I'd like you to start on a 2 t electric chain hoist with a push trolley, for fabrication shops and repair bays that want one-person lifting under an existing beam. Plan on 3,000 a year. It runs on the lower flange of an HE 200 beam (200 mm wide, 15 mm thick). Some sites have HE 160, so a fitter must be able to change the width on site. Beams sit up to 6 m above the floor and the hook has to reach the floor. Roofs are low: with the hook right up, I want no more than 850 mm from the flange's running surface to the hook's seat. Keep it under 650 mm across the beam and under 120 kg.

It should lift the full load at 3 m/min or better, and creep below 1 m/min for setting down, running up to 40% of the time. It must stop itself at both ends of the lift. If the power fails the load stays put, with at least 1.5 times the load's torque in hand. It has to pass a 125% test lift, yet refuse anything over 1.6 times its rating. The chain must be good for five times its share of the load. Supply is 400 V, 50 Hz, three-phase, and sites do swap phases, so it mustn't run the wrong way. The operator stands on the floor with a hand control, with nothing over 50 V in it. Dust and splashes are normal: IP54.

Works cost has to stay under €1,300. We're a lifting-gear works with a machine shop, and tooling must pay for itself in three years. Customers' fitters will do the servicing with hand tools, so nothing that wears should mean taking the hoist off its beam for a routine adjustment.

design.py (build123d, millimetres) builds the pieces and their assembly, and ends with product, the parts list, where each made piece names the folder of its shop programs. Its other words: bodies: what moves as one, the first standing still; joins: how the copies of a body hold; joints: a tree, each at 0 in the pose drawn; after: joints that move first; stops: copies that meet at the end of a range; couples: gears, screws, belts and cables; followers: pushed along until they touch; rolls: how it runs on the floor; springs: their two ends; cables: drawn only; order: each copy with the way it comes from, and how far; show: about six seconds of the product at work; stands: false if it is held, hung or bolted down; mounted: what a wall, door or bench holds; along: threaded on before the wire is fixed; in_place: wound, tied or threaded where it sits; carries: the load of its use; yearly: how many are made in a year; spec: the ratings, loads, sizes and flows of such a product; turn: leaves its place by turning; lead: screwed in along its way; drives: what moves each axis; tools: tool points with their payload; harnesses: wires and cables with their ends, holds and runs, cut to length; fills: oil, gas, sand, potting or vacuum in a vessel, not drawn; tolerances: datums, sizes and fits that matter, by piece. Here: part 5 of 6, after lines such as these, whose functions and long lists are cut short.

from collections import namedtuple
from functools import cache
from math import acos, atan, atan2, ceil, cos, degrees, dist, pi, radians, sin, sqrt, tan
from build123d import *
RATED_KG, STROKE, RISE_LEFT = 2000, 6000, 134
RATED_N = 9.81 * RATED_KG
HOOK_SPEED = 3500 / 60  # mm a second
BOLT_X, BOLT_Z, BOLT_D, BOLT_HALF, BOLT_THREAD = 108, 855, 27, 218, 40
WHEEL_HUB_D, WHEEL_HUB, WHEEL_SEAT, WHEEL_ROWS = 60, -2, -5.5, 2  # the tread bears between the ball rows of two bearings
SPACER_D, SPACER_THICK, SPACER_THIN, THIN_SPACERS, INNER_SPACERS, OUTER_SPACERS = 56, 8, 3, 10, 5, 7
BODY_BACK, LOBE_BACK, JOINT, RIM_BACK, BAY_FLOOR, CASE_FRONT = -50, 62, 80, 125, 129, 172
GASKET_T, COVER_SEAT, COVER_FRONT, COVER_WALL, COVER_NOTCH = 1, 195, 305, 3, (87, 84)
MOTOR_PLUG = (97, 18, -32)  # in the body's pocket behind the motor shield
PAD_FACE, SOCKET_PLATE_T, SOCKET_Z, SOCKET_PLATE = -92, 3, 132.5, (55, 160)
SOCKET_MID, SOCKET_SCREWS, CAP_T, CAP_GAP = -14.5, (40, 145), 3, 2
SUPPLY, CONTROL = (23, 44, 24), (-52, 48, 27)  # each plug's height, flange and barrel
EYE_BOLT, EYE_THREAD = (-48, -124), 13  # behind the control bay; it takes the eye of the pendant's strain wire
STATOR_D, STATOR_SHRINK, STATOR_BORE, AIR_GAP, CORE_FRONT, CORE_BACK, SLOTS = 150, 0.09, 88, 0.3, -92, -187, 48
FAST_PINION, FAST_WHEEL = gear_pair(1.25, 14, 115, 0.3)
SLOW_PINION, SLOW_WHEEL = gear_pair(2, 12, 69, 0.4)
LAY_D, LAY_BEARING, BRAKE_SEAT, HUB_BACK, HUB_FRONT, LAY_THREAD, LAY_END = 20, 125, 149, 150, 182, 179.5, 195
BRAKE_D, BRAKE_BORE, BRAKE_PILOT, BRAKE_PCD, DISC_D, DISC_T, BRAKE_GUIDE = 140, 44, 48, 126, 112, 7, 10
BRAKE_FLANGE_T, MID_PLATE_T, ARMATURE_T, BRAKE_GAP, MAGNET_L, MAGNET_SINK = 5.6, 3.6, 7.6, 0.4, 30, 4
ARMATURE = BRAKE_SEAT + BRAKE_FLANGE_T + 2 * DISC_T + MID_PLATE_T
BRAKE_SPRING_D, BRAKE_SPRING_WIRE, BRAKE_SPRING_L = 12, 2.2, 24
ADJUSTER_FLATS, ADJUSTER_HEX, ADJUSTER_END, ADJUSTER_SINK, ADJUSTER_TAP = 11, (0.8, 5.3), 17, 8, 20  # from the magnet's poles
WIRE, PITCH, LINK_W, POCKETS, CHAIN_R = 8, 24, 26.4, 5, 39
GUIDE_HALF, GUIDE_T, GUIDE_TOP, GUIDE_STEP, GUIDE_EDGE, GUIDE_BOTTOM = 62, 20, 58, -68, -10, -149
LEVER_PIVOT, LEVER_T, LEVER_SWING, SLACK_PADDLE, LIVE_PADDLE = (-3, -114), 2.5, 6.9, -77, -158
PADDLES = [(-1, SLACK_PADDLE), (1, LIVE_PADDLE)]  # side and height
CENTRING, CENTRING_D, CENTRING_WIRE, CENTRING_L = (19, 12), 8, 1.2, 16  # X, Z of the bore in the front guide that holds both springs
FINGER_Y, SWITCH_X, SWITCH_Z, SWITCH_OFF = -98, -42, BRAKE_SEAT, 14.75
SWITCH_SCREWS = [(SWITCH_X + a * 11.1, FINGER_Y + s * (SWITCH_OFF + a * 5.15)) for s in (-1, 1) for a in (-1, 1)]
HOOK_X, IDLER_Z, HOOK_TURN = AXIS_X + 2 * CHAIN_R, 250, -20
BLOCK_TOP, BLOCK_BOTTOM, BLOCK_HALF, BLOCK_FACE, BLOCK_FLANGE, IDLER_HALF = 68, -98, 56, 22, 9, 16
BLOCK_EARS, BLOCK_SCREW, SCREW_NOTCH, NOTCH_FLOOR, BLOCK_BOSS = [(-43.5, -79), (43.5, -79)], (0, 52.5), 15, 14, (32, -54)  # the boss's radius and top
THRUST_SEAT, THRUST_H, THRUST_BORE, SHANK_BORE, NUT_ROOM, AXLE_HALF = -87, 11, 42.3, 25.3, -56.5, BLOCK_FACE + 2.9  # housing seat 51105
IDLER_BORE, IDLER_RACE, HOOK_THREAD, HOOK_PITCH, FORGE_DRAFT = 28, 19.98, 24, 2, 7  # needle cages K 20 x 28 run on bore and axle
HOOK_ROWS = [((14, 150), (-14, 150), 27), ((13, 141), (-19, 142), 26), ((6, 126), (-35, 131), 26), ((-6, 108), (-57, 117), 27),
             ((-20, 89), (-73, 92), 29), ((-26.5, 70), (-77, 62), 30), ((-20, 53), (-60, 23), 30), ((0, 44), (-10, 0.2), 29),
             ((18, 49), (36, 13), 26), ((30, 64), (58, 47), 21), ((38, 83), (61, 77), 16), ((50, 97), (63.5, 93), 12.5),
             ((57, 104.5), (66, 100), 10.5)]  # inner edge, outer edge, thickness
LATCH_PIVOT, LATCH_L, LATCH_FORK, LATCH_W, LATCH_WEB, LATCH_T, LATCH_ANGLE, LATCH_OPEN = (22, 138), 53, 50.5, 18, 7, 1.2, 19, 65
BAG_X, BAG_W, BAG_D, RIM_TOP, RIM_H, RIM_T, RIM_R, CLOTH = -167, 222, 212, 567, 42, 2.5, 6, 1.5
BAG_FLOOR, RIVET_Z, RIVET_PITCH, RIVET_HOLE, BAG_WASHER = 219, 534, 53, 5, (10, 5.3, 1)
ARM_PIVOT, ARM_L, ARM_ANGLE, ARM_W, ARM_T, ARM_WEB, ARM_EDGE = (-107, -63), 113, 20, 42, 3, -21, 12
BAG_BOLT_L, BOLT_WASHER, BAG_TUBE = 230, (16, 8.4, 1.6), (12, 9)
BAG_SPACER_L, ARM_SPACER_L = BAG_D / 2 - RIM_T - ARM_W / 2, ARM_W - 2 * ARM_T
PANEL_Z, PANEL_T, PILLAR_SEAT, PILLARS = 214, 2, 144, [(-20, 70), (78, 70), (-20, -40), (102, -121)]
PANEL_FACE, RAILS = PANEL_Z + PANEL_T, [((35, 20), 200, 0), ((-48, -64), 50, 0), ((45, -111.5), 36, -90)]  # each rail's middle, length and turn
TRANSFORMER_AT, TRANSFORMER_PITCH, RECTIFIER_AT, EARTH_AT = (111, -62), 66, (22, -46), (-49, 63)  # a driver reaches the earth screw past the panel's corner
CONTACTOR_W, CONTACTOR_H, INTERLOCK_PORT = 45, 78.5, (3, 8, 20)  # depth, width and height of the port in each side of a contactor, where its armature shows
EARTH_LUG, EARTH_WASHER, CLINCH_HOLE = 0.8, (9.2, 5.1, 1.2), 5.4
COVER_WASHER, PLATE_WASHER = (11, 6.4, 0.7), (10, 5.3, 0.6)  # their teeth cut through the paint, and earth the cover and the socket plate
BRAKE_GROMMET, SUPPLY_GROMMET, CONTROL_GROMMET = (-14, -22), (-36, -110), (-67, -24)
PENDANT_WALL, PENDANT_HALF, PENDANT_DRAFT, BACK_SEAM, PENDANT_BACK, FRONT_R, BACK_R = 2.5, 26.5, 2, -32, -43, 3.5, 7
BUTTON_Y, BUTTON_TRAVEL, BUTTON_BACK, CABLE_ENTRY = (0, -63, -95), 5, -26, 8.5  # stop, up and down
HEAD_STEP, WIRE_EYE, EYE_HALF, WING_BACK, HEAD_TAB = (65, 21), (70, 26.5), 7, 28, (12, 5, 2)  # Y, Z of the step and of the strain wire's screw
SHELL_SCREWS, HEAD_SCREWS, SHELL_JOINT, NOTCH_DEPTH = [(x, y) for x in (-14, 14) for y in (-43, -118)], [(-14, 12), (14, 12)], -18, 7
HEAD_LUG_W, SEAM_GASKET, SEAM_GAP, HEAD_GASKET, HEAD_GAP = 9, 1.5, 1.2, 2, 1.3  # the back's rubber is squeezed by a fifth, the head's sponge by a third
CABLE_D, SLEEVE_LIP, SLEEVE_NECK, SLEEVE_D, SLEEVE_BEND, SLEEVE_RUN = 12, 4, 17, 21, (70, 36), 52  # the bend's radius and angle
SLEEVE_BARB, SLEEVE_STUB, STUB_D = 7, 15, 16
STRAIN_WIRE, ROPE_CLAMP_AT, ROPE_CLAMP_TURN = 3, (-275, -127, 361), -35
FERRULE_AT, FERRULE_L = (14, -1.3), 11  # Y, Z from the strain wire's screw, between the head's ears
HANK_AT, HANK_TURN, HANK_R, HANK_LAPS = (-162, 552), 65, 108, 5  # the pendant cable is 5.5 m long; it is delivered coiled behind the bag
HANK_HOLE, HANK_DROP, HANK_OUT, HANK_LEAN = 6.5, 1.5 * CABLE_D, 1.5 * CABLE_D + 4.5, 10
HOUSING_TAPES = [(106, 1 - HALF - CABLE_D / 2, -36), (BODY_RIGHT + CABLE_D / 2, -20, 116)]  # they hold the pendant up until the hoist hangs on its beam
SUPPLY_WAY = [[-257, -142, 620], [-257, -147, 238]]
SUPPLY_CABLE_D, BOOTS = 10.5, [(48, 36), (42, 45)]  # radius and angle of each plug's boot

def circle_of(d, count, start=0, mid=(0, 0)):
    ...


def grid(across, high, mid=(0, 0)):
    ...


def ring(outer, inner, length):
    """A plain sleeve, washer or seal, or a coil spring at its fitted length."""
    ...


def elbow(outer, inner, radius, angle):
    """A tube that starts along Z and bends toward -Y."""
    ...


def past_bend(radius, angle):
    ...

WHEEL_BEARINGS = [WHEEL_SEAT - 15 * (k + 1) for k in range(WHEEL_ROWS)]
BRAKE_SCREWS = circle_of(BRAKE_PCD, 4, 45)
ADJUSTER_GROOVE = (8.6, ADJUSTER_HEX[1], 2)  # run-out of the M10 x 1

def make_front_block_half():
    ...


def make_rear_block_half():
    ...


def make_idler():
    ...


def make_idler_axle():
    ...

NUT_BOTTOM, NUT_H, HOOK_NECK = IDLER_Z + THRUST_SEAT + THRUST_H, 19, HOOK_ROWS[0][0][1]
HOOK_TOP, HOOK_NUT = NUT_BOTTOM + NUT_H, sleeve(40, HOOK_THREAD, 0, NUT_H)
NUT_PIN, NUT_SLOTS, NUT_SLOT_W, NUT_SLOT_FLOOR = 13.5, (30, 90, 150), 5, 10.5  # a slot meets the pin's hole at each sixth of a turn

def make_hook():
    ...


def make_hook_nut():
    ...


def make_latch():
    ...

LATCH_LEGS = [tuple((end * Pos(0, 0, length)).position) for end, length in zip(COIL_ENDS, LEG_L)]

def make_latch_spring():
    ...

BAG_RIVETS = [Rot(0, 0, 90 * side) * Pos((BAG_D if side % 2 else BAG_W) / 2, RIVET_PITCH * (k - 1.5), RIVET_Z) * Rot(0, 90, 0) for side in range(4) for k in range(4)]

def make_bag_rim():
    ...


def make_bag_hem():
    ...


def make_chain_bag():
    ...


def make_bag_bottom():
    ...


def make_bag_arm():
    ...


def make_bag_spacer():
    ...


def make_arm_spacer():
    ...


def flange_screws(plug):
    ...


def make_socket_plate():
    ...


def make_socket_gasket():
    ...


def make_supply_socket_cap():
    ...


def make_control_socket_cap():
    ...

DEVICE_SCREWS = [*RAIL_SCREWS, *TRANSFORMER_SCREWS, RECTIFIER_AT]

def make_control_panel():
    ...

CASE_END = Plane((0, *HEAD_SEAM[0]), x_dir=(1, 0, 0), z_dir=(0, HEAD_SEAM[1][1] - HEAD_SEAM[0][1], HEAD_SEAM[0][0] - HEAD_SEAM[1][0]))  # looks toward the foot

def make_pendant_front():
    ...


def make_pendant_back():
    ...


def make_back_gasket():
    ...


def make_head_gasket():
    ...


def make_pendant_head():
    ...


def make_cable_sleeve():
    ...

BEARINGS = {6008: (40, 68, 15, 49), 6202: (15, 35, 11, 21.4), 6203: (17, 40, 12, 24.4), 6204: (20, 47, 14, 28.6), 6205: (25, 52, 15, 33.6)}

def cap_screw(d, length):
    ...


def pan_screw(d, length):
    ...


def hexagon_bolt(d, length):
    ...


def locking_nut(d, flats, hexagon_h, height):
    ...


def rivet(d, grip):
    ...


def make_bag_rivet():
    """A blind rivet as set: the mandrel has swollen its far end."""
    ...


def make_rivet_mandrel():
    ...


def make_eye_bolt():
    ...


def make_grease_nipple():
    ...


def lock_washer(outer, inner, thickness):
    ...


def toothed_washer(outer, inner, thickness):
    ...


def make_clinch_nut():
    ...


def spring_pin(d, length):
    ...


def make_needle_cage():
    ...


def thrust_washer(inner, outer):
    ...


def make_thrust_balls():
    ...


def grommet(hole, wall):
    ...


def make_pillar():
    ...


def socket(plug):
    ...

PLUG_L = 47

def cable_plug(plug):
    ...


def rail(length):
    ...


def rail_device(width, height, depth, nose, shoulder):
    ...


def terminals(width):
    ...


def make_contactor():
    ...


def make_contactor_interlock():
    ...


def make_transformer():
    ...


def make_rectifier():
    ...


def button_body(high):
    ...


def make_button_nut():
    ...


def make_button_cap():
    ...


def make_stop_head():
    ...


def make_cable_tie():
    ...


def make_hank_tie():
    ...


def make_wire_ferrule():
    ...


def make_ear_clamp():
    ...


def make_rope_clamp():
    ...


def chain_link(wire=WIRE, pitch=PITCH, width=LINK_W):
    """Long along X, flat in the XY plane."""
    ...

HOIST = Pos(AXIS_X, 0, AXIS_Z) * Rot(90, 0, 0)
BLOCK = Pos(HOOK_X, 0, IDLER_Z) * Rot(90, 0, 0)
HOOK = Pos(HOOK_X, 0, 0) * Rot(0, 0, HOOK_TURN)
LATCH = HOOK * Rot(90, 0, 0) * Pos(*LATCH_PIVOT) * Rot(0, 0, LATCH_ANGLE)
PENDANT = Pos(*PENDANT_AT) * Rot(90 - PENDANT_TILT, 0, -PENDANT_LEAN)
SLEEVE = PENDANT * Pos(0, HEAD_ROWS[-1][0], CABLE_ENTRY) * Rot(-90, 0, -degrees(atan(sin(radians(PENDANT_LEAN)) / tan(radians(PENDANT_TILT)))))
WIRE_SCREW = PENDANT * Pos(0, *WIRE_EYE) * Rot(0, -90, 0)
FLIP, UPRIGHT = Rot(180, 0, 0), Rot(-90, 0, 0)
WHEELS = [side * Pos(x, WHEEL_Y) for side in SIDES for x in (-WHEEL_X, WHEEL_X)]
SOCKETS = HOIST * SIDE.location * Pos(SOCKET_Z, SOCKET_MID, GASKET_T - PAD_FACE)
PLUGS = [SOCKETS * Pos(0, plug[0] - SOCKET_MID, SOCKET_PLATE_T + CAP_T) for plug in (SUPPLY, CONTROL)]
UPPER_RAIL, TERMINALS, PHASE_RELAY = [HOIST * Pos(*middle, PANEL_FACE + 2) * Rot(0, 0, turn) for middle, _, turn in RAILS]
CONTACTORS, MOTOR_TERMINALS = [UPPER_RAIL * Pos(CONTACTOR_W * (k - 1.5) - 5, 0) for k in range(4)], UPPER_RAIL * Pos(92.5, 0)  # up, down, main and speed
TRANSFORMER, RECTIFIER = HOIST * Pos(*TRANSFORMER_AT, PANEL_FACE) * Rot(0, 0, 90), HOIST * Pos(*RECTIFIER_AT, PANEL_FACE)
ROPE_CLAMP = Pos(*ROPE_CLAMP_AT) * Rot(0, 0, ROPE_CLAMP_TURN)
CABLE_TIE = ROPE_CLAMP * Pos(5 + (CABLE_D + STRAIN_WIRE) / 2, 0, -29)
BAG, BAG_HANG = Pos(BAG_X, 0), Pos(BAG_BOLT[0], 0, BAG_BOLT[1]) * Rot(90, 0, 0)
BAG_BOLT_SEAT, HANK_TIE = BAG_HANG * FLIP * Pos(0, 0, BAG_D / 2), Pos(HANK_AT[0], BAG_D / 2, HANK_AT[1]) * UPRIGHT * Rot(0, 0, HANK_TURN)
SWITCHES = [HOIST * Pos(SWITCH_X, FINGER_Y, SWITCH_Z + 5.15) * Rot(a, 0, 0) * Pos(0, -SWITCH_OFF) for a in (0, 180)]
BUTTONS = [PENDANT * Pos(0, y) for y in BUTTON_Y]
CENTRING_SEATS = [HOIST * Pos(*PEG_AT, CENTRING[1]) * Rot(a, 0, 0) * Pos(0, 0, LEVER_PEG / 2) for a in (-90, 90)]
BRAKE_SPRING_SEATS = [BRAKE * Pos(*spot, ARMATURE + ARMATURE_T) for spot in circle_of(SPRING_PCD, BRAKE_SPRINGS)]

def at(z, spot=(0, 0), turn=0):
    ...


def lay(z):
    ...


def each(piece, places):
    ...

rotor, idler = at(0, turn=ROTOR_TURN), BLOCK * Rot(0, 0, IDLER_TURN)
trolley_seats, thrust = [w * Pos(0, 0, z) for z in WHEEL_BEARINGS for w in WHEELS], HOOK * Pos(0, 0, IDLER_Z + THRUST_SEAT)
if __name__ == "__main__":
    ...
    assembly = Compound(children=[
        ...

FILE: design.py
        *each(pan_screw(3, 16), [at(SWITCH_Z + 10.3, p) for p in SWITCH_SCREWS]),  # Switch screw

        BLOCK * make_front_block_half(),  # Front block half-1
        BLOCK * Rot(0, 180, 0) * make_rear_block_half(),  # Rear block half-1
        *each(cap_screw(8, 20), [BLOCK * Pos(*p, BLOCK_FLANGE) for p in BLOCK_EARS]),  # Ear screw
        BLOCK * Pos(*BLOCK_SCREW, NOTCH_FLOOR) * cap_screw(8, 25),  # Block screw-1
        idler * make_idler(),  # Idler-1
        BLOCK * make_idler_axle(),  # Idler axle-1
        BLOCK * FLIP * Pos(0, 0, AXLE_HALF) * make_grease_nipple(),  # Grease nipple-1
        *each(make_needle_cage(), [idler, idler * FLIP]),  # Needle cage
        HOOK * make_hook(),  # Hook-1
        thrust * thrust_washer(26, 42),  # Thrust bearing seat-1
        thrust * Pos(0, 0, THRUST_H / 2) * make_thrust_balls(),  # Thrust bearing balls-1
        thrust * Pos(0, 0, THRUST_H) * FLIP * thrust_washer(25, 41.8),  # Thrust bearing washer-1
        HOOK * Pos(0, 0, NUT_BOTTOM) * make_hook_nut(),  # Hook nut-1
        HOOK * Pos(0, 18, NUT_BOTTOM + NUT_PIN) * UPRIGHT * spring_pin(4, 36),  # Hook nut pin-1
        LATCH * make_latch(),  # Latch-1
        LATCH * Pos(0, 0, LATCH_W / 2) * rivet(4, LATCH_W),  # Latch rivet-1
        LATCH * make_latch_spring(),  # Latch spring-1

        at(0, ARM_PIVOT, -ARM_ANGLE) * make_bag_arm(),  # Bag arm-1
        at(ARM_W / 2, ARM_PIVOT) * hexagon_bolt(8, 55),  # Arm bolt-1
        BAG * make_bag_rim(),  # Bag rim-1
        BAG * make_bag_hem(),  # Bag hem-1
        BAG * make_chain_bag(),  # Chain bag-1
        BAG * make_bag_bottom(),  # Bag bottom-1
        *each(make_bag_rivet(), [BAG * place for place in BAG_RIVETS]),  # Bag rivet
        *each(make_rivet_mandrel(), [BAG * place for place in BAG_RIVETS]),  # Rivet mandrel
        *each(ring(*BAG_WASHER), [BAG * place * Pos(0, 0, -RIM_T - CLOTH) * FLIP for place in BAG_RIVETS]),  # Bag washer
        BAG_BOLT_SEAT * Pos(0, 0, BOLT_WASHER[2]) * hexagon_bolt(8, BAG_BOLT_L),  # Bag bolt-1
        BAG_BOLT_SEAT * ring(*BOLT_WASHER),  # Bag bolt washer-1
        BAG_HANG * Pos(0, 0, -ARM_SPACER_L / 2) * make_arm_spacer(),  # Arm spacer-1
        *each(make_bag_spacer(), [BAG_HANG * Rot(a, 0, 0) * Pos(0, 0, ARM_W / 2) for a in (0, 180)]),  # Bag spacer
        BAG_HANG * Pos(0, -14, -82) * Rot(0, 0, 90) * Part([chain_link(5, 40, 27)]),  # Bag link-1
        *each(locking_nut(8, 13, 6.8, 9.2), [place * FLIP for place in (at(-ARM_W / 2, ARM_PIVOT), BAG_HANG * FLIP * Pos(0, 0, -BAG_D / 2))]),  # Lock nut M8

        SOCKETS * Pos(0, 0, -GASKET_T) * make_socket_gasket(),  # Socket gasket-1
        SOCKETS * make_socket_plate(),  # Socket plate-1
        *each(toothed_washer(*PLATE_WASHER), [SOCKETS * Pos(*p, SOCKET_PLATE_T) for p in grid(*SOCKET_SCREWS)]),  # Socket plate washer
        *each(pan_screw(5, 12), [SOCKETS * Pos(*p, SOCKET_PLATE_T + PLATE_WASHER[2]) for p in grid(*SOCKET_SCREWS)]),  # Socket plate screw
        PLUGS[0] * Pos(0, 0, -CAP_T) * make_supply_socket_cap(),  # Supply socket cap-1
        PLUGS[1] * Pos(0, 0, -CAP_T) * make_control_socket_cap(),  # Control socket cap-1
        PLUGS[0] * socket(SUPPLY),  # Supply socket-1
        PLUGS[1] * socket(CONTROL),  # Control socket-1
        *each(pan_screw(3, 8), [place * Pos(*p, 2.5) for place, plug in zip(PLUGS, (SUPPLY, CONTROL)) for p in flange_screws(plug)]),  # Socket screw
        PLUGS[0] * cable_plug(SUPPLY),  # Supply plug-1
        PLUGS[1] * cable_plug(CONTROL),  # Control plug-1
        PLUGS[0] * Pos(0, 0, PLUG_L) * elbow(SUPPLY_CABLE_D + 1.5, 0, *BOOTS[0]),  # Supply plug boot-1
        PLUGS[1] * Pos(0, 0, PLUG_L) * elbow(CABLE_D + 2.5, 0, *BOOTS[1]),  # Control plug boot-1
        *each(make_pillar(), [at(PILLAR_SEAT, p) for p in PILLARS]),  # Pillar
        at(PANEL_Z) * make_control_panel(),  # Control panel-1
        *each(make_clinch_nut(), [at(PANEL_Z, p) * FLIP for p in DEVICE_SCREWS]),  # Clinch nut
        at(PANEL_FACE, BRAKE_GROMMET) * grommet(10, PANEL_T),  # Small grommet-1
        *each(pan_screw(5, 10), [at(PANEL_FACE, p) for p in PILLARS]),  # Pan screw M5
        at(PANEL_FACE, RAILS[0][0]) * rail(RAILS[0][1]),  # Contactor rail-1
        at(PANEL_FACE, RAILS[1][0]) * rail(RAILS[1][1]),  # Terminal rail-1
        at(PANEL_FACE, RAILS[2][0], RAILS[2][2]) * rail(RAILS[2][1]),  # Relay rail-1
        PHASE_RELAY * rail_device(17.5, 90, 58, 45, 42),  # Phase relay-1
        *each(make_contactor(), CONTACTORS[:3]),  # Contactor
        CONTACTORS[0] * Pos(CONTACTOR_W / 2, 0) * make_contactor_interlock(),  # Contactor interlock-1
        CONTACTORS[3] * make_contactor(),  # Speed contactor-1
        MOTOR_TERMINALS * terminals(15),  # Motor terminals-1
        TERMINALS * terminals(31.2),  # Terminal block-1
        at(PILLAR_SEAT + EARTH_LUG, EARTH_AT) * lock_washer(*EARTH_WASHER),  # Earth lock washer-1
        at(PILLAR_SEAT + EARTH_LUG + EARTH_WASHER[2], EARTH_AT) * pan_screw(5, 10),  # Earth screw-1
        TRANSFORMER * make_transformer(),  # Transformer-1
        RECTIFIER * make_rectifier(),  # Rectifier-1
        *each(pan_screw(4, 5), [at(PANEL_FACE + 1, p) for p in DEVICE_SCREWS]),  # Pan screw M4

        at(RIM_BACK, EYE_BOLT, 90) * FLIP * make_eye_bolt(),  # Eye bolt-1
        HANK_TIE * make_hank_tie(),  # Hank tie-1
        ROPE_CLAMP * Rot(90, 0, 0) * make_rope_clamp(),  # Rope clamp-1
        CABLE_TIE * make_cable_tie(),  # Cable tie-1
        PENDANT * make_pendant_front(),  # Pendant front-1
        PENDANT * make_pendant_back(),  # Pendant back-1
        PENDANT * make_pendant_head(),  # Pendant head-1
        SLEEVE * make_cable_sleeve(),  # Cable sleeve-1
        SLEEVE * Pos(0, 0, 0.5 - SLEEVE_STUB) * make_ear_clamp(),  # Cable clamp-1
        PENDANT * Pos(0, 0, BACK_SEAM - SEAM_GASKET) * make_back_gasket(),  # Back gasket-1
        PENDANT * CASE_END.offset(-HEAD_GASKET).location * make_head_gasket(),  # Head gasket-1
        *each(pan_screw(3.5, 13), [PENDANT * Pos(*p, SHELL_JOINT - PENDANT_WALL) * FLIP for p in SHELL_SCREWS + HEAD_SCREWS]),  # Pendant screw
        WIRE_SCREW * Pos(0, 0, EYE_HALF) * pan_screw(4, 20),  # Wire screw-1
        WIRE_SCREW * Pos(0, 0, -EYE_HALF) * FLIP * locking_nut(4, 7, 3.2, 5),  # Wire nut-1
        PENDANT * Pos(0, *WIRE_EYE) * Pos(0, *FERRULE_AT) * make_wire_ferrule(),  # Wire ferrule-1
        BUTTONS[0] * button_body(5),  # Stop button-1
        BUTTONS[0] * make_stop_head(),  # Stop head-1
        *each(button_body(11), BUTTONS[1:]),  # Push button
        *each(make_button_cap(), BUTTONS[1:]),  # Button cap
        *each(make_button_nut(), [button * Pos(0, 0, -PENDANT_WALL) * FLIP for button in BUTTONS]),  # Button nut
    ])


# ---------------------------------------------------------------- product
def point(place, *offset):
    return [round(v, 3) for v in (place * Pos(*(offset or (0, 0, 0)))).position]


def way(place, *direction):
    return [round(v, 6) for v in (place * Pos(*(direction or (0, 0, 1)))).position - place.position]


def many(name, last, first=1):
    return [f"{name}-{k}" for k in range(first, last + 1)]


def made(material, finish, *names, **more):
    return {name: {"folder": name.lower().replace(" ", "_"), "material": material, "finish": finish, **more} for name in names}


def bought(name, material, finish, grams, **more):
    return {"bought": name, "material": material, "finish": finish, "grams": grams, **more}


def thread(male, d, pitch, start, end, spot=(0, 0)):
    return {"male": male, "d": d, "pitch": pitch, "from": [*spot, start], "to": [*spot, end]}


def put(side, travel, *copies):
    return {"put": list(copies), "from": side, "travel": travel}


def one_by_one(side, travel, *copies):
    return [put(side, travel, copy) for copy in copies]


def group(name, first, *steps):
    return {"group": name, "steps": [{"put": [first]}, *steps]}


def bearing(number, k=1):
    return f"Bearing {number} inner-{k}", f"Bearing {number} outer-{k}"


def joint(name, kind, on, place, axis, **more):
    return {"name": name, "type": kind, "on": on, "moves": name, "at": point(place), "axis": axis, **more}


FRONT, REAR, LEFT, RIGHT, ABOVE, BELOW = [0, -1, 0], [0, 1, 0], [-1, 0, 0], [1, 0, 0], [0, 0, 1], [0, 0, -1]
FACE, BEHIND = way(PENDANT), way(PENDANT, 0, 0, -1)
TROLLEY_GREY, CASE_GREY, BLACK, YELLOW, STEEL = "#8b8c8d paint", "#8d8d87 paint", "#111113 paint", "#e39a0b plastic", "bright steel"
MM_PER_DEGREE = POCKETS * PITCH / 360  # of the hook, on two falls
CHAIN_EXIT = at(4.6, (CHAIN_R + 4.6, GUIDE_BOTTOM))  # in the corner between the links
CHAIN_NAME = "calibrated load chain EN 818-7, 8 x 24, grade T, 13.1 m"
STOP_NAME = "pendant emergency stop button 22 mm, 32 mm head, twist release, 1 NC, 240 V 3 A"
BUTTON_NAME = "two-step pendant push button 22 mm, spring return, 2 NO, 240 V 3 A"
PENDANT_CORES = {"AC24": "red", "RUN": "brown", "UP": "white", "DOWN": "black", "FAST": "grey"}
CABLE_ENDS = [place * Pos(0, 0, PLUG_L) * past_bend(*boot) for place, boot in zip(PLUGS, BOOTS)]
SLEEVE_TOP = SLEEVE * past_bend(*SLEEVE_BEND) * Pos(0, 0, SLEEVE_RUN)

WIRE_LEGS = [[(0, FERRULE_AT[0] + y, FERRULE_AT[1] + s * STRAIN_WIRE / 2) for y in (0, FERRULE_L + 2)[::s]] for s in (-1, 1)]
WIRE_LOOP = [((9.5, 80, -7), (0.1, -1, -0.4)), ((9.5, 54, -6), (-0.2, -1, 0.1)), *[(spot, (0, -1, 0)) for spot in (*WIRE_LEGS[0], (0, 0, -3.5))],
             ((0, -3.5, 0), (0, 0, 1)), *[(spot, (0, 1, 0)) for spot in ((0, 0, 3.5), *WIRE_LEGS[1])]]
POLES_ABOVE, POLES_BELOW, UPPER_DECK, WAYS_ABOVE, WAYS_BELOW = (0, 21, 33.5), (0, -21, 33.5), (0, -11.4, 66), (0, 15.85, 22), (0, -15.85, 22)  # the terminals' mouths
RELAY_PHASES, RELAY_CONTACT = (0, 37, 28.6), (0, -37, 28.6)
UNDER_TAPE, SIDE_TAPE = [HOIST * Pos(*spot) for spot in HOUSING_TAPES]


def hank(laps):
    """The place so far round the coiled cable, which runs along its -Y; each lap passes the tie beside the one before."""
    across, out = circle_of(2 * CABLE_D, 1, 360 * laps / (HANK_LAPS + 1) + 180)[0]
    return HANK_TIE * Pos(HANK_DROP, 0, HANK_OUT) * Rot(0, -HANK_LEAN, 0) * Pos(HANK_R, 0) * Rot(0, 0, 360 * laps) * Pos(across - HANK_R, 0, out)


def hank_lap(k):
    """The run from the tie round to the tie."""
    spots = [point(hank(k + step / 8)) for step in range(9)]
    return [round(Edge.make_spline([Vector(spot) for spot in spots]).length), *spots[1:-1], f"lap {k + 1}"]


def plug_end(name, poles, place):
    return {"on": f"{name} socket-1", "drawn": f"{name} plug boot-1", "by": f"M23 {poles}", "at": point(place), "out": way(place)}


def cores(amps, **colours):
    return [[net, str(k), str(k), colour, amps] for k, (net, colour) in enumerate(colours.items(), 1)]


def clamps(copy, place, mouth, pitch):
    """A row of screw terminals, whose wires leave along the device's Y."""
    return {"on": copy, "by": "screw", "at": point(place, *mouth), "out": way(place, 0, 1 if mouth[1] > 0 else -1, 0), "row": way(place, 1, 0, 0), "pitch": pitch}


def contactor_ends(names, mouth, pitch):
    return {name: clamps(copy, place, mouth, pitch) for name, copy, place in zip(names, (*many("Contactor", 3), "Speed contactor-1"), CONTACTORS)}


def on_panel(**ends):
    """Wires from the floor of the bay are threaded through the panel as it goes on, and clamped then."""
    return {name: {**end, "after": "@panel"} for name, end in ends.items()}


def socket_end(name, place, poles):
    return {"on": f"{name} socket-1", "by": "solder", "at": point(place, 0, 0, -16), "out": RIGHT, "pins": {str(k): point(place, *spot, -16) for k, spot in enumerate(circle_of(11, poles), 1)}}


def limit_ends(name, k):
    return {f"{name} {tab}": {"on": f"Limit switch-{k}", "by": "solder", "at": point(Pos(0, -2.4, 0) * SWITCHES[k - 1], *spot), "out": FRONT} for tab, spot in (("in", (-9, -13)), ("out", (19, 4.5)))}


def fork(x, y, z, along):
    return {"at": point(HOIST, x, y, z), "along": along}


def dressed(start, length, *rest):
    """A run that is bent by hand, along points round the motor's axis."""
    return {"via": [start, length, *[point(HOIST, *spot) for spot in rest[:-1]], rest[-1]], "dressed": True}


def phases(nets, start, end, pins=(1, 2, 3), size=1.5, amps=4):
    return [[net, f"{start}.{k}", f"{end}.{pin}", f"{size} mm2 {colour} 600 V", amps] for k, (net, pin, colour) in enumerate(zip(nets.split(), pins, ("brown", "black", "grey")), 1)]


def brake_links(*links):
    """The fourth poles of the contactors switch the brake coil's direct current."""
    return [[net, a, b, "0.75 mm2 blue 600 V", 0.25] for net, a, b in links]


def motor_plug(out, mate):
    return {"by": "Mini-Fit 2x5", "at": point(HOIST, *MOTOR_PLUG), "out": out, "row": ABOVE, "mates": mate}


def trolley_side(side):
    """The steps that build one side of the trolley."""
    out, inward, plate = (FRONT, REAR)[side], (REAR, FRONT)[side], f"Side plate-{side + 1}"
    pair = lambda name, row=0: many(name, 4 * row + 2 * side + 2, 4 * row + 2 * side + 1)
    wheels = (2 * side + 1, 2 * side + 2)
    tag = [] if side else [put(out, 10, "Trolley rating plate-1"), put(out, 20, *many("Plate rivet", 4))]
    return [*[group(f"wheel {k}", f"Trolley wheel-{k}", *[put(inward, 40, *bearing(6205, k + 4 * row)) for row in range(WHEEL_ROWS)], put(inward, 10, f"Wheel circlip-{k}")) for k in wheels],
            group(f"side {side + 1}", plate, put(inward, 20, *pair("Wheel axle"), *pair("Plate bush")), *tag, *[put(inward, 50, f"@wheel {k}") for k in wheels], put(inward, 10, *pair("Axle circlip"))),
            *[put(out, 220, *pair(name, row)) for name, rows in (("Thin spacer", THIN_SPACERS), ("Thick spacer", INNER_SPACERS)) for row in range(rows)],
            put(out, 160, f"@side {side + 1}"),
            *[put(out, 100, *pair("Thick spacer", INNER_SPACERS + row)) for row in range(OUTER_SPACERS)],
            put(out, 40, *pair("Load bolt nut"))]


product = {
    "name": "Electric chain hoist, 2 t, with push trolley",
    "yearly": 3000,
    "stands": False,
    "mounted": many("Trolley wheel", 4),
    "pieces": {
        **made("aluminium A356", CASE_GREY, "Body", "Gear case", "Motor shield"),
        **made("aluminium A380", BLACK, "Control cover", "Fan cover"),
        **made("aluminium A380", "aluminium", "End shield", "Rotor cage"),  # a hoist's cage is of resistive alloy, for starting and braking torque; the bars are sized for it
        **made("aluminium 6063-T6", CASE_GREY, "Motor frame"),
        **made("aluminium 5052-H32", "aluminium", "Hoist rating plate", "Trolley rating plate", "Motor rating plate"),
        **made("structural steel S355", TROLLEY_GREY, "Side plate", "Plate bush", "Wheel axle"),  # the plates are of the cold-forming grade S355MC, which takes their tight bends
        **made("steel C45", TROLLEY_GREY, "Trolley wheel"),
        **made("alloy steel 42CrMo4", TROLLEY_GREY, "Hanger"),
        **made("alloy steel 42CrMo4", "blackened steel", "Load pin", "Chain anchor", "Stripper"),
        **made("alloy steel 42CrMo4", "blackened steel", "Load bolt", threads=[thread(True, BOLT_D, 3, s * BOLT_HALF, s * (BOLT_HALF - BOLT_THREAD)) for s in (-1, 1)]),
        **made("mild steel S235", "blackened steel", "Thin spacer", "Thick spacer"),
        **made("electrical steel M400-50A", "dark grey steel", "Stator core", "Rotor core"),
        **made("copper winding", "copper", "Stator winding", "Slow winding", "Brake coil"),
        **made("cast epoxy", "black plastic", "Coil potting"),
        **made("steel C45", STEEL, "Rotor shaft", "Coupling", "Clutch hub", "Pressure ring", "Seal sleeve", "Brake hub", "Brake flange", "Brake middle plate"),
        **made("case-hardening steel 20MnCr5", STEEL, "Pinion shaft", "Clutch wheel", "Load gear", "Load wheel", "Idler", "Idler axle"),
        **made("case-hardening steel 20MnCr5", STEEL, "Layshaft", threads=[thread(True, LAY_D, 1, LAY_END, LAY_THREAD)]),
        **made("aramid paper", "#55594f paper", "Joint gasket"),
        **made("PA6-GF30", "black plastic", "Fan"),
        **made("rubber NBR", "black rubber", "Coupling pad", "Cover gasket", "Socket gasket", "Back gasket"),
        **made("foam", "black rubber", "Head gasket"),  # closed-cell EPDM
        **made("rubber NBR", "black rubber", "Supply socket cap", "Control socket cap"),
        **made("rubber EPDM", "#333336 rubber", "Cable sleeve"),
        **made("bronze CuSn12", "bronze", "Clutch bush"),
        **made("bakelite", "#4a3b2c plastic", "Clutch lining", "Brake lining"),  # resin-bonded friction compound
        **made("mild steel S235", "zinc steel", "Brake disc", "Brake armature"),
        **made("mild steel S235", "zinc steel", "Brake magnet", threads=[thread(False, BRAKE_GUIDE, 1, ADJUSTER_SINK, ADJUSTER_TAP, spot) for spot in BRAKE_SCREWS]),
        **made("mild steel S235", "zinc steel", "Limit cam", "Chain stop"),
        **made("free-cutting steel 11SMnPb30", "zinc steel", "Brake sleeve", threads=[thread(True, BRAKE_GUIDE, 1, ADJUSTER_END, sum(ADJUSTER_GROOVE[1:]))]),
        **made("free-cutting steel 11SMnPb30", "zinc steel", "Limit shaft"),
        **made("spring steel", "zinc steel", "Brake spring", "Centring spring"),
        **made("spring steel", "zinc steel", "Latch spring", flexible=True),
        **made("spring steel", BLACK, "Buffer spring"),
        **made("ductile iron", BLACK, "Front chain guide", "Rear chain guide"),
        **made("cast steel", BLACK, "Front block half", "Rear block half"),
        **made("mild steel S235", BLACK, "Striker disc", "Limit lever", "Bag arm", "Bag rim", "Socket plate"),
        **made("alloy steel 42CrMo4", BLACK, "Hook", threads=[thread(True, HOOK_THREAD, HOOK_PITCH, HOOK_TOP, NUT_BOTTOM - 0.5)]),
        **made("steel C45", "blackened steel", "Hook nut", threads=[thread(False, HOOK_THREAD, HOOK_PITCH, 0, NUT_H)]),
        **made("steel DC01", "brass", "Latch"),
        **made("mild steel S235", "brass", "Bag spacer"),
        **made("fabric", "#242427 fabric", "Chain bag", "Bag hem", "Bag bottom"),
        **made("galvanised steel DX51D", "zinc steel", "Control panel"),
        **made("PP", YELLOW, "Pendant front", "Pendant back"),
        **made("PA6-GF30", "#2a2a2d plastic", "Pendant head"),
        **made("mild steel S235", BLACK, "Slack striker"),
        **made("mild steel S235", "brass", "Arm spacer"),
        **made("aramid paper", "#e6dcc0 paper", "Slot liner", "Slot separator", "Slot wedge", "Coil washer"),
        **made("insulation winding", "#c9b27a plastic", "Coil former"),
        **made("alloy steel 42CrMo4", "blackened steel", "Chain pin"),
        **made("mild steel S235", BLACK, "Lever peg"),

        **{f"Bearing {number} {side}": {"bought": f"BEARING {number}"} for number in BEARINGS for side in ("inner", "outer")},
        **{name: {"bought": size, "finish": "zinc steel"} for name, size in {  # machine screws with no lock nut or lock washer are set with threadlocker
            "Case screw": "ISO4762 M6x60", "Shield screw": "ISO4762 M8x30", "Motor screw": "ISO4762 M8x170", "Brake screw": "ISO4017 M6x70",
            "Guide screw": "ISO4762 M6x50", "Stripper screw": "ISO4762 M6x35", "Ledge screw": "ISO4762 M6x25", "Anchor screw": "ISO4762 M12x16", "Stop screw": "ISO4762 M8x35", "Stop nut": "ISO7040 M8",
            "Ear screw": "ISO4762 M8x20", "Block screw": "ISO4762 M8x25", "Arm bolt": "ISO4017 M8x55",
            "Cover screw": "ISO7045 M6x35", "Socket plate screw": "ISO7045 M5x12", "Pan screw M5": "ISO7045 M5x10", "Pan screw M4": "ISO7045 M4x5",
            "Switch screw": "ISO7045 M3x16", "Socket screw": "ISO7045 M3x8", "Pendant screw": "TAPPING 3.5x13", "Lock nut M8": "ISO7040 M8",
            "Wire screw": "ISO7045 M4x20", "Wire nut": "ISO10511 M4", "Earth screw": "ISO7045 M5x10", "Limit screw": "ISO4026 M5x10", "Centring screw": "ISO4026 M10x10", "Clinch nut": "CLINCH M4", "Bag bolt washer": "ISO7089 M8",
            "Case dowel": "ISO2338 6x20", "Plate rivet": "RIVET 3x10.5", "Bag washer": "ISO7089 M5", "Latch rivet": "RIVET 4x18", "Limit shaft clip": "DIN6799 6"}.items()},
        "Bag bolt": bought(f"hexagon head bolt DIN 931, 8.8, M8 x {BAG_BOLT_L}", "steel", "brass", 96, threads=[thread(True, 8, 1.25, -BAG_BOLT_L, 41 - BAG_BOLT_L)]),
        "Load bolt nut": bought("all-metal locking nut M27, 46 across flats", "steel", "blackened steel", 200, threads=[thread(False, BOLT_D, 3, 0, 22)]),
        "Clutch nut": bought("self-locking slotted shaft nut GUK M20 x 1, 32 x 10", "steel", "zinc steel", 36, threads=[thread(False, 20, 1, 0, 10)]),
        "Breather plug": bought("breather screw plug M16x1.5, steel, hexagon head 17", "mild steel S235", "zinc steel", 36, threads=[thread(True, 16, 1.5, 0, -12)]),
        "Breather ring": bought("flat sealing ring DIN 7603 16 x 22 x 1.5, copper, for M16", "copper", "copper", 2.3),
        "Oil plug": bought("screw plug DIN908 M10x1, steel, hexagon socket 5", "mild steel S235", "zinc steel", 7.3, threads=[thread(True, 10, 1, -1, -8)]),
        "Oil plug ring": bought("flat sealing ring DIN 7603 10 x 14 x 1, copper, for M10", "copper", "copper", 0.6),
        "Sealing cap": bought("sealing cap 35 x 7, rubber-covered steel, nbr", "rubber", "black rubber", 9),
        "Sleeve O-ring": {"bought": "ORING 20x1.5"},
        "Wave washer": bought("wave spring washer for bearing 6203, 39.6 x 33.2 x 0.5, 70 N", "spring steel", "blackened steel", 1.4, flexible=True),
        "Thermal cut-out": bought("bimetal thermal cut-out for windings, opens at 140 C, 250 V 2.5 A", "steel", "white plastic", 3),
        "Large grommet": bought("rubber grommet for a 14 mm hole, 14 x 10, 2 mm panel", "rubber EPDM", "black rubber", 1, flexible=True),
        "Small grommet": bought("rubber grommet for a 10 mm hole, 10 x 6, 2 mm panel", "rubber", "black rubber", 0.7, flexible=True),
        "Pillar": bought("hexagon standoff M5 x 70, male and female", "steel", "zinc steel", 30, threads=[thread(True, 5, 0.8, 0, -8), thread(False, 5, 0.8, 70, 58)]),
        "Axle circlip": bought("shaft circlip DIN 471 25 x 1.2, groove 23.9 x 1.3", "spring steel", "blackened steel", 2, flexible=True),
        "Wheel circlip": bought("bore circlip DIN 472 52 x 2, groove 55 x 2.15", "spring steel", "blackened steel", 9, flexible=True),
        "Fan circlip": bought("shaft circlip DIN 471 16 x 1, groove 15.2 x 1.1", "spring steel", "blackened steel", 1, flexible=True),
        "Pinion circlip": bought("shaft circlip DIN 471 15 x 1, groove 14.3 x 1.1", "spring steel", "blackened steel", 0.7, flexible=True),
        "Bearing circlip": bought("bore circlip DIN 472 35 x 1.5, groove 37 x 1.6", "spring steel", "blackened steel", 3.5, flexible=True),
        "Layshaft circlip": bought("bore circlip DIN 472 47 x 1.75, groove 49.5 x 1.85", "spring steel", "blackened steel", 7, flexible=True),
        "Gear circlip": bought("shaft circlip DIN 471 38 x 1.75, groove 36 x 1.85", "spring steel", "blackened steel", 6, flexible=True),
        "Earth lock washer": bought("spring lock washer M5, DIN 127 B, 5.1 x 9.2 x 1.2", "spring steel", "zinc steel", 0.4),
        "Anchor lock washer": bought("spring lock washer M12, DIN 7980, 12.2 x 18 x 2.5", "spring steel", "zinc steel", 2.5),
        "Cover washer": bought("toothed lock washer M6, DIN 6797 J, 6.4 x 11 x 0.7", "spring steel", "zinc steel", 0.3),
        "Socket plate washer": bought("toothed lock washer M5, DIN 6797 J, 5.3 x 10 x 0.6", "spring steel", "zinc steel", 0.2),
        "Grooved pin": bought("grooved pin 2.5 x 6, round head, steel, ISO 8746", "mild steel S235", "copper", 0.3),
        **{name: bought("steel blind rivet 4.8 x 10, dome, zinc steel, grip 4 to 6", "mild steel S235", "zinc steel", grams) for name, grams in (("Bag rivet", 1.69), ("Rivet mandrel", 0.65))},
        "Grease nipple": bought("grease nipple M6, DIN 71412 A, straight", "steel", "zinc steel", 3.1, threads=[thread(True, 6, 1, -5.5, 0)]),
        "Layshaft key": bought("parallel key DIN6885 A 6 x 6 x 28, 42CrMo4 quenched and tempered", "alloy steel 42CrMo4", STEEL, 7.55),
        "Cam pin": bought("slotted spring pin ISO 8752 3 x 16, heavy duty, 6.32 kN", "spring steel", "blackened steel", 0.6),
        "Stator pin": bought("slotted spring pin ISO 8752 4 x 12, heavy duty, 11.24 kN", "spring steel", "blackened steel", 0.75),
        "Hook nut pin": bought("slotted spring pin ISO 8752 4 x 36, heavy duty, 11.24 kN", "spring steel", "blackened steel", 2.2),
        "Disc spring": bought("Belleville spring 50 x 25.4 x 3, pressed to 3.4 high, 10000 N", "spring steel 51CrV4", "blackened steel", 34),
        "Wheel seal": bought("rotary shaft seal 40 x 62 x 7, type A, nbr", "rubber", "black rubber", 27),
        "Layshaft seal": bought("rotary shaft seal 25 x 40 x 7, type A, nbr", "rubber", "black rubber", 12),
        "Pinion seal": bought("rotary shaft seal 15 x 26 x 7, type A, nbr", "rubber", "black rubber", 6),
        "Needle cage": bought("needle roller and cage bearing K 20 x 28 x 16", "bearing steel 100Cr6", STEEL, 22),
        **{name: bought("thrust ball bearing 51105, 25 x 42 x 11", "bearing steel 100Cr6", STEEL, grams)
           for name, grams in (("Thrust bearing seat", 22.2), ("Thrust bearing balls", 15), ("Thrust bearing washer", 22.8))},
        "Load chain": bought(CHAIN_NAME, "alloy steel", "zinc steel", 1600),  # one chain, in its loaded and its slack length
        "Slack chain": bought(CHAIN_NAME, "alloy steel", "zinc steel", 16500),
        "Bag link": bought("quick link 5 mm", "steel", "brass", 18),
        "Eye bolt": bought("eye bolt M6, 75 kg, steel C15E, zinc-plated", "forged steel C15E", "zinc steel", 45, threads=[thread(True, 6, 1, 0, -EYE_THREAD)]),
        "Hank tie": bought("releasable push-mount cable tie, 7.6 wide, for a 6.5 hole", "pa6", "black plastic", 2.5, flexible=True),
        "Wire ferrule": bought("pressed ferrule for 3 mm wire rope, EN 13411-3", "aluminium", "dark grey steel", 0.7),
        "Cable tie": bought("nylon cable tie, 3.6 wide", "pa6", "white plastic", 0.4),
        "Cable clamp": bought("one-ear hose clip 14.5 to 17, 7 x 0.6", "stainless steel 304", STEEL, 1.9),
        "Rope clamp": bought("simplex wire rope clamp 3 mm", "steel", "brass", 25),
        **{name: bought("limit microswitch, V3 size, 1 NC, positive opening, 5 A 250 V", "pbt", finish, grams)
           for name, finish, grams in (("Limit switch", "black plastic", 6.1), ("Limit plunger", "red plastic", 0.1))},
        "Stop button": bought(STOP_NAME, "pa6", "black plastic", 18, threads=[thread(True, 22, 1.5, -1, -14)]),
        "Stop head": bought(STOP_NAME, "pa6", "#b0383c plastic", 9),
        "Push button": bought(BUTTON_NAME, "pa6", "#2a2a2d plastic", 22, threads=[thread(True, 22, 1.5, -1, -14)]),
        "Button cap": bought(BUTTON_NAME, "pa6", "light grey plastic", 3),
        "Button nut": bought("ring nut M22 x 1.5 for push buttons", "pa6", "black plastic", 1, threads=[thread(False, 22, 1.5, 0, 5)]),
        "Supply socket": bought("round flanged inlet connector, 4 poles, 500 V 25 A", "zinc", "chrome", 50),
        "Control socket": bought("round flanged socket connector, 5 poles, 250 V 10 A", "zinc", "chrome", 60),
        **{f"{name} plug{part}": bought(f"round cable plug with boot, {rating}", material, finish, grams)
           for name, rating in (("Supply", "4 poles, 500 V 25 A"), ("Control", "5 poles, 250 V 10 A"))
           for part, material, finish, grams in (("", "zinc", "chrome", 70), (" boot", "rubber", "black rubber", 9))},
        "Contactor rail": bought("DIN rail 35 x 7.5, 200 long", "steel", "zinc steel", 70),
        "Terminal rail": bought("DIN rail 35 x 7.5, 50 long", "steel", "zinc steel", 18),
        "Relay rail": bought("DIN rail 35 x 7.5, 36 long", "steel", "zinc steel", 13),
        "Phase relay": bought("phase sequence and phase failure relay, 3 x 400 V, 1 NO 5 A, 17.5 wide", "PA6-GF30 V0", "light grey plastic", 70),
        "Contactor": bought("contactor 4-pole 9 A with 1 NC, coil 24 V AC", "PA6-GF30 V0", "light grey plastic", 200),
        "Contactor interlock": bought("mechanical interlock for a reversing pair of 9 A contactors, rocker type, with connecting clips", "PA6-GF30 V0", "black plastic", 2),
        "Speed contactor": bought("contactor 4-pole 9 A, main poles 2 NO and 2 NC, break before make, coil 24 V AC", "PA6-GF30 V0", "light grey plastic", 200),
        "Terminal block": bought("rail terminal block, 3 ways and an earth way on the rail, 4 mm2 32 A", "PA6-GF30 V0", "light grey plastic", 45),
        "Motor terminals": bought("rail terminal block, 3 ways, 2.5 mm2 24 A 800 V", "PA6-GF30 V0", "light grey plastic", 22),
        "Transformer": bought("control transformer 400 V to 24 V, 40 VA, fused on both sides", "electrical steel", "dark grey paint", 750),
        "Rectifier": bought("fast-acting brake rectifier, 400 V AC to 360 V DC (bridge) for 0.3 s, then 180 V DC (half wave), 1 A, with terminals and varistor for DC-side switching", "pa6", "black plastic", 50),
    },
    "bodies": {
        "frame": ["Body-1"],  # the bag can swing on its two bolts, and the chain runs
        "load wheel": ["Load wheel-1", "Load gear-1", "Gear circlip-1", "Pinion seal-1", *many("Bearing 6008 inner", 2)],
        # The clutch wheel slips on its hubs in an overload, and the brake discs float on their spline
        "layshaft": ["Layshaft-1", "Clutch wheel-1", "Clutch bush-1", "Pressure ring-1", "Seal sleeve-1", "Sleeve O-ring-1", "Clutch nut-1", "Brake hub-1", *many("Layshaft key", 4),
                     *many("Clutch hub", 2), *many("Clutch lining", 2), *many("Disc spring", 2), *many("Bearing 6204 inner", 2), *many("Brake disc", 2), *many("Brake lining", 4)],
        "rotor": ["Rotor shaft-1", "Rotor core-1", "Rotor cage-1", "Fan-1", "Fan circlip-1", "Coupling-1", "Coupling pad-1", "Pinion shaft-1",
                  "Pinion circlip-1", "Bearing 6202 inner-1", "Bearing 6203 inner-1", "Bearing 6204 inner-3"],
        "brake": ["Brake armature-1"],  # the middle plate follows it half way
        "lift": ["Front block half-1", "Rear block half-1", "Block screw-1", "Idler axle-1", "Grease nipple-1", "Thrust bearing seat-1", "Striker disc-1",
                 *many("Needle cage", 2), *many("Ear screw", 2), *many("Buffer spring", 2)],  # the buffers give at the end of the lift
        "idler": ["Idler-1"],  # its needle cages, like the hook's balls, go round at about half its speed
        "swivel": ["Hook-1", "Hook nut-1", "Hook nut pin-1", "Thrust bearing balls-1", "Thrust bearing washer-1", "Latch spring-1"],
        "latch": ["Latch-1", "Latch rivet-1"],
        "limit lever": ["Limit lever-1", "Lever peg-1", "Limit shaft-1", "Limit shaft clip-1", "Limit cam-1", "Cam pin-1"],
        "upper limit": ["Limit plunger-1"],
        "lower limit": ["Limit plunger-2"],
        "pendant": ["Pendant front-1", "Pendant back-1", "Pendant head-1", "Back gasket-1", "Head gasket-1", "Cable sleeve-1", "Cable clamp-1", "Wire screw-1", "Wire nut-1",
                    "Wire ferrule-1", "Stop button-1", *many("Push button", 2), *many("Button nut", 3), *many("Pendant screw", 6)],
        "stop button": ["Stop head-1"],
        "up button": ["Button cap-1"],
        "down button": ["Button cap-2"],
        **{f"trolley wheel {k}": [f"Trolley wheel-{k}", f"Bearing 6205 outer-{k}", f"Bearing 6205 outer-{k + 4}", f"Wheel circlip-{k}"] for k in range(1, 5)},
    },
    "joins": [
        *[[f"{name}-{k}", f"Side plate-{(k + 1) // 2}", "weld"] for name in ("Wheel axle", "Plate bush") for k in range(1, 5)],  # arc welds all round
        *[[f"Bearing 6205 {side}-{k + 4 * row}", f"{seat}-{k}", "press"] for side, seat in (("inner", "Wheel axle"), ("outer", "Trolley wheel")) for k in range(1, 5) for row in range(WHEEL_ROWS)],
        *[[a, b, "press"] for a, b in (  # the motor frame is shrunk on, and each plug is held by its coupling ring
            ("Bearing 6008 inner-1", "Load wheel-1"), ("Bearing 6008 inner-2", "Load wheel-1"), ("Bearing 6204 inner-1", "Layshaft-1"),
            ("Bearing 6204 inner-3", "Rotor shaft-1"), ("Bearing 6203 inner-1", "Rotor shaft-1"), ("Sealing cap-1", "Gear case-1"),
            ("Bearing 6202 inner-1", "Pinion shaft-1"), ("Wheel seal-1", "Body-1"), ("Pinion seal-1", "Load wheel-1"),
            ("Layshaft seal-1", "Gear case-1"), ("Stator core-1", "Motor frame-1"), ("Stator pin-1", "Motor frame-1"), ("Rotor core-1", "Rotor shaft-1"), ("Clutch bush-1", "Clutch wheel-1"),
            ("Case dowel-1", "Body-1"), ("Case dowel-2", "Body-1"), ("Cam pin-1", "Limit cam-1"), ("Grooved pin-1", "Motor frame-1"), ("Grooved pin-2", "Motor frame-1"),
            ("Hook nut pin-1", "Hook-1"), ("Thrust bearing washer-1", "Hook-1"), ("Supply plug-1", "Supply socket-1"), ("Control plug-1", "Control socket-1"))],
        *[[nut, "Control panel-1", "press"] for nut in many("Clinch nut", len(DEVICE_SCREWS))],
        *[[part, "Chain bag-1", "sew"] for part in ("Bag hem-1", "Bag bottom-1")],
        ["Lever peg-1", "Limit lever-1", "weld"],
        ["Cable sleeve-1", "Pendant head-1", "snap"],
        ["Cable clamp-1", "Cable sleeve-1", "clamp"],
        ["Rotor cage-1", "Rotor core-1", "overmould"],
        *[[a, b, "glue"] for a, b in (  # windings and cut-outs are laced, and set by the impregnating resin
            ("Stator winding-1", "Slot liner-1"), ("Slow winding-1", "Slot liner-1"), ("Coil former-1", "Brake coil-1"), ("Coil washer-1", "Brake magnet-1"), ("Thermal cut-out-1", "Stator winding-1"), ("Thermal cut-out-2", "Slow winding-1"),
            ("Coil potting-1", "Brake magnet-1"), ("Coil potting-1", "Brake coil-1"), ("Clutch lining-1", "Clutch hub-1"), ("Clutch lining-2", "Clutch hub-2"), ("Hoist rating plate-1", "Control cover-1"))],
        *[[strip, other, "glue"] for name, other in (("Slot liner", "Stator core-1"), ("Slot separator", "Stator winding-1"), ("Slot wedge", "Slow winding-1")) for strip in many(name, SLOTS)],
        *[[f"Brake lining-{k}", f"Brake disc-{(k + 1) // 2}", "glue"] for k in range(1, 5)],
        *[[device, "Contactor rail-1", "snap"] for device in (*many("Contactor", 3), "Speed contactor-1", "Motor terminals-1")],
        ["Terminal block-1", "Terminal rail-1", "snap"],
        ["Phase relay-1", "Relay rail-1", "snap"],
        ["Hank tie-1", "Bag rim-1", "snap"],
        *[[spring, half, "rests"] for spring in many("Buffer spring", 2) for half in ("Front block half-1", "Rear block half-1")],
        *[["Buffer spring-3", half, "rests"] for half in many("Chain stop", 2)],
        ["Striker disc-1", "Buffer spring-1", "rests"],
        ["Slack striker-1", "Buffer spring-3", "rests"],
    ],
    "joints": [
        joint("load wheel", "hinge", "frame", HOIST, REAR, range=[-RISE_LEFT / MM_PER_DEGREE, (STROKE - RISE_LEFT) / MM_PER_DEGREE]),
        joint("layshaft", "hinge", "frame", lay(JOINT), REAR),
        joint("rotor", "hinge", "frame", at(CORE_FRONT), REAR),
        joint("brake", "slide", "frame", lay(ARMATURE), FRONT, range=[0, BRAKE_GAP]),
        joint("lift", "cord", "frame", CHAIN_EXIT, BELOW, range=[-RISE_LEFT, STROKE - RISE_LEFT], flexes="Load chain-1"),  # the block hangs in two falls of chain
        joint("idler", "hinge", "lift", BLOCK, REAR),
        joint("swivel", "hinge", "lift", HOOK * Pos(0, 0, NUT_BOTTOM), ABOVE),
        joint("latch", "hinge", "swivel", LATCH, way(LATCH, 0, 0, -1), range=[0, LATCH_OPEN]),
        joint("limit lever", "hinge", "frame", at(JOINT, LEVER_PIVOT), FRONT, range=[-LEVER_SWING, LEVER_SWING]),  # a striker lifts it at each end of the lift
        *[joint(name, "slide", "frame", switch * Pos(6.3, 8), way(switch, 0, -1, 0), range=[0, 2.2]) for name, switch in zip(("upper limit", "lower limit"), SWITCHES)],
        joint("pendant", "ball", "frame", SIDE_TAPE, BELOW, slack=True),
        *[joint(name, "slide", "pendant", button, BEHIND, range=[0, BUTTON_TRAVEL]) for name, button in zip(("stop button", "up button", "down button"), BUTTONS)],
        *[joint(f"trolley wheel {k}", "hinge", "frame", wheel * Pos(0, 0, WHEEL_BEARINGS[0]), REAR) for k, wheel in enumerate(WHEELS, 1)],
    ],
    "stops": [{"joint": "latch", "at": end, "between": ["Latch-1", "Hook-1"]} for end in (0, LATCH_OPEN)]
             + [{"joint": "limit lever", "at": s * LEVER_SWING, "between": ["Limit lever-1", f"Limit screw-{k}"]} for k, (s, _) in enumerate(PADDLES, 1)]
             + [{"joint": "brake", "at": BRAKE_GAP, "between": ["Brake armature-1", "Brake magnet-1"]}],
    "couples": [
        {"follows": "layshaft", "drive": "load wheel", "ratio": -SLOW_WHEEL.count / SLOW_PINION.count, "between": ["Layshaft-1", "Load gear-1"]},
        {"follows": "rotor", "drive": "layshaft", "ratio": -FAST_WHEEL.count / FAST_PINION.count, "between": ["Pinion shaft-1", "Clutch wheel-1"]},
        {"follows": "lift", "drive": "load wheel", "ratio": MM_PER_DEGREE, "drum": "Load wheel-1"},  # a pocket wheel, which passes the chain on
        {"follows": "idler", "drive": "load wheel", "between": ["Idler-1", "Load wheel-1"], "belt": "Load chain-1", "crossed": True},
    ],
    "followers": [{"joint": name, "between": [f"Limit plunger-{k}", "Limit cam-1"], "toward": -1} for k, name in enumerate(("upper limit", "lower limit"), 1)],
    "springs": [
        *[{"copy": f"Brake spring-{k}", "from": ["frame", point(seat, 0, 0, BRAKE_SPRING_L)], "to": ["brake", point(seat)]} for k, seat in enumerate(BRAKE_SPRING_SEATS, 1)],
        *[{"copy": f"Centring spring-{k}", "from": ["frame", point(seat, 0, 0, CENTRING_L)], "to": ["limit lever", point(seat)]} for k, seat in enumerate(CENTRING_SEATS, 1)],
        {"copy": "Latch spring-1", "from": ["swivel", point(LATCH, *LATCH_LEGS[1])], "to": ["latch", point(LATCH, *LATCH_LEGS[0])]},
    ],
    "rolls": {"along": RIGHT, "wheels": [[f"trolley wheel {k}", f"Trolley wheel-{k}"] for k in range(1, 5)]},  # on a beam's lower flange
    # The rated load takes 8.45 N m at the rotor. The fast winding lifts it at 1365 rpm and 2.6 A, and gives 10.2 N m at 3.1 A: 450 N m by 47.2 : 1 at 94 %.
    # The slow winding starts with 13 N m or more when hot, lifts it at 275 rpm and 1.8 A, and brakes with 11 N m or more when switched in at the fast lowering speed.
    # The clutch slips at 540 N m. The brake holds 630 N m, 1.7 times the rated load; its gap is set back to 0.4 when it has worn to 0.7.
    "drives": [{"joint": "load wheel", "by": ["Stator winding-1", "Rotor cage-1"], "rated": 450, "peak": 540, "speed": HOOK_SPEED / MM_PER_DEGREE, "brake": True}],
    "tools": [{"on": "Hook-1", "at": point(HOOK, 0, 0, HOOK_ROWS[7][0][1]), "payload_kg": RATED_KG}],
    "carries": [{"on": ["Hook-1"], "newtons": RATED_N}],
    "fills": [{"in": "Gear case-1", "of": "mineral oil", "litres": 0.55}],
    # Supplies: 400 V three-phase, 4 A, from the works by the supply cable and upper plug; 24 V AC, 1.7 A, from the transformer; 180 V DC, 0.25 A, from the rectifier.
    # Motor and its fan: main, up or down, and speed contactors; five leads and two for its thermal cut-outs plug into a link that lies in the duct of body and gear case.
    # Speed contactor: its NC poles pass U and V to the slow winding, its NO poles to the fast one. W is common to both; their stars are apart, so the idle one carries nothing.
    # Brake coil: two leads from the rectifier, which the up and down contactors feed; their fourth poles and the main contactor's break its direct current.
    # At each start the rectifier doubles the coil's voltage for 0.3 s, which draws the armature across a worn gap when the coil is hot and the mains low.
    # Phase relay: it passes the 24 V on only while all three phases are there, in the right sequence. The 24 V common is earthed.
    # Limit switches: in line with the up and the down coil, two leads each inside the bay.
    # Up and down contactors lock each other out, by the rocker between their armatures and by their NC contacts; the cut-outs of both windings lie in line with the main coil.
    # Stop button: in line with the main coil. It and the two push buttons are reached by the pendant cable and lower plug.
    "cables": [
        {"d": 1, "finish": "zinc steel", "through": [["frame", point(CHAIN_EXIT), BELOW], ["lift", [*point(CHAIN_EXIT)[:2], IDLER_Z + BLOCK_TOP], BELOW]]},
        {"d": STRAIN_WIRE, "finish": "dark grey steel", "through": [["frame", point(ROPE_CLAMP, x, 0, z), heading] for x, z, heading in (
            (5, -40, ABOVE), (5, -16, ABOVE), (5, 16, ABOVE), (-9, 82, [-0.6, -0.8, 0]), (-5, 16, BELOW), (-5, -18, BELOW))]},  # the strain wire's upper eye, loose as delivered; it is clamped round the eye bolt when the pendant is let down
        {"d": STRAIN_WIRE, "finish": "dark grey steel", "through": [["frame", point(Pos(SIDE_TAPE.position), 0, 7.5, -6), BELOW], ["pendant", point(SLEEVE_TOP, 7, 11, 0), BELOW], *[
            ["pendant", point(PENDANT * Pos(0, *WIRE_EYE), *spot), way(PENDANT, *heading)] for spot, heading in WIRE_LOOP]]},  # its other end carries the pendant; between them it runs along the cable
    ],
    "harnesses": [
        {"name": "Supply",
         "ends": {"plug": plug_end("Supply", 4, CABLE_ENDS[0]), "works": {"by": "open", "at": SUPPLY_WAY[-1], "out": ABOVE}},
         "runs": [["plug", 511, SUPPLY_WAY[0], "works"]],
         "cables": [{"kind": "4x1.5 rubber cable", "d": SUPPLY_CABLE_D, "from": "plug", "to": "works", "cores": cores(4, L1="brown", L2="black", L3="grey", PE="green-yellow")}]},
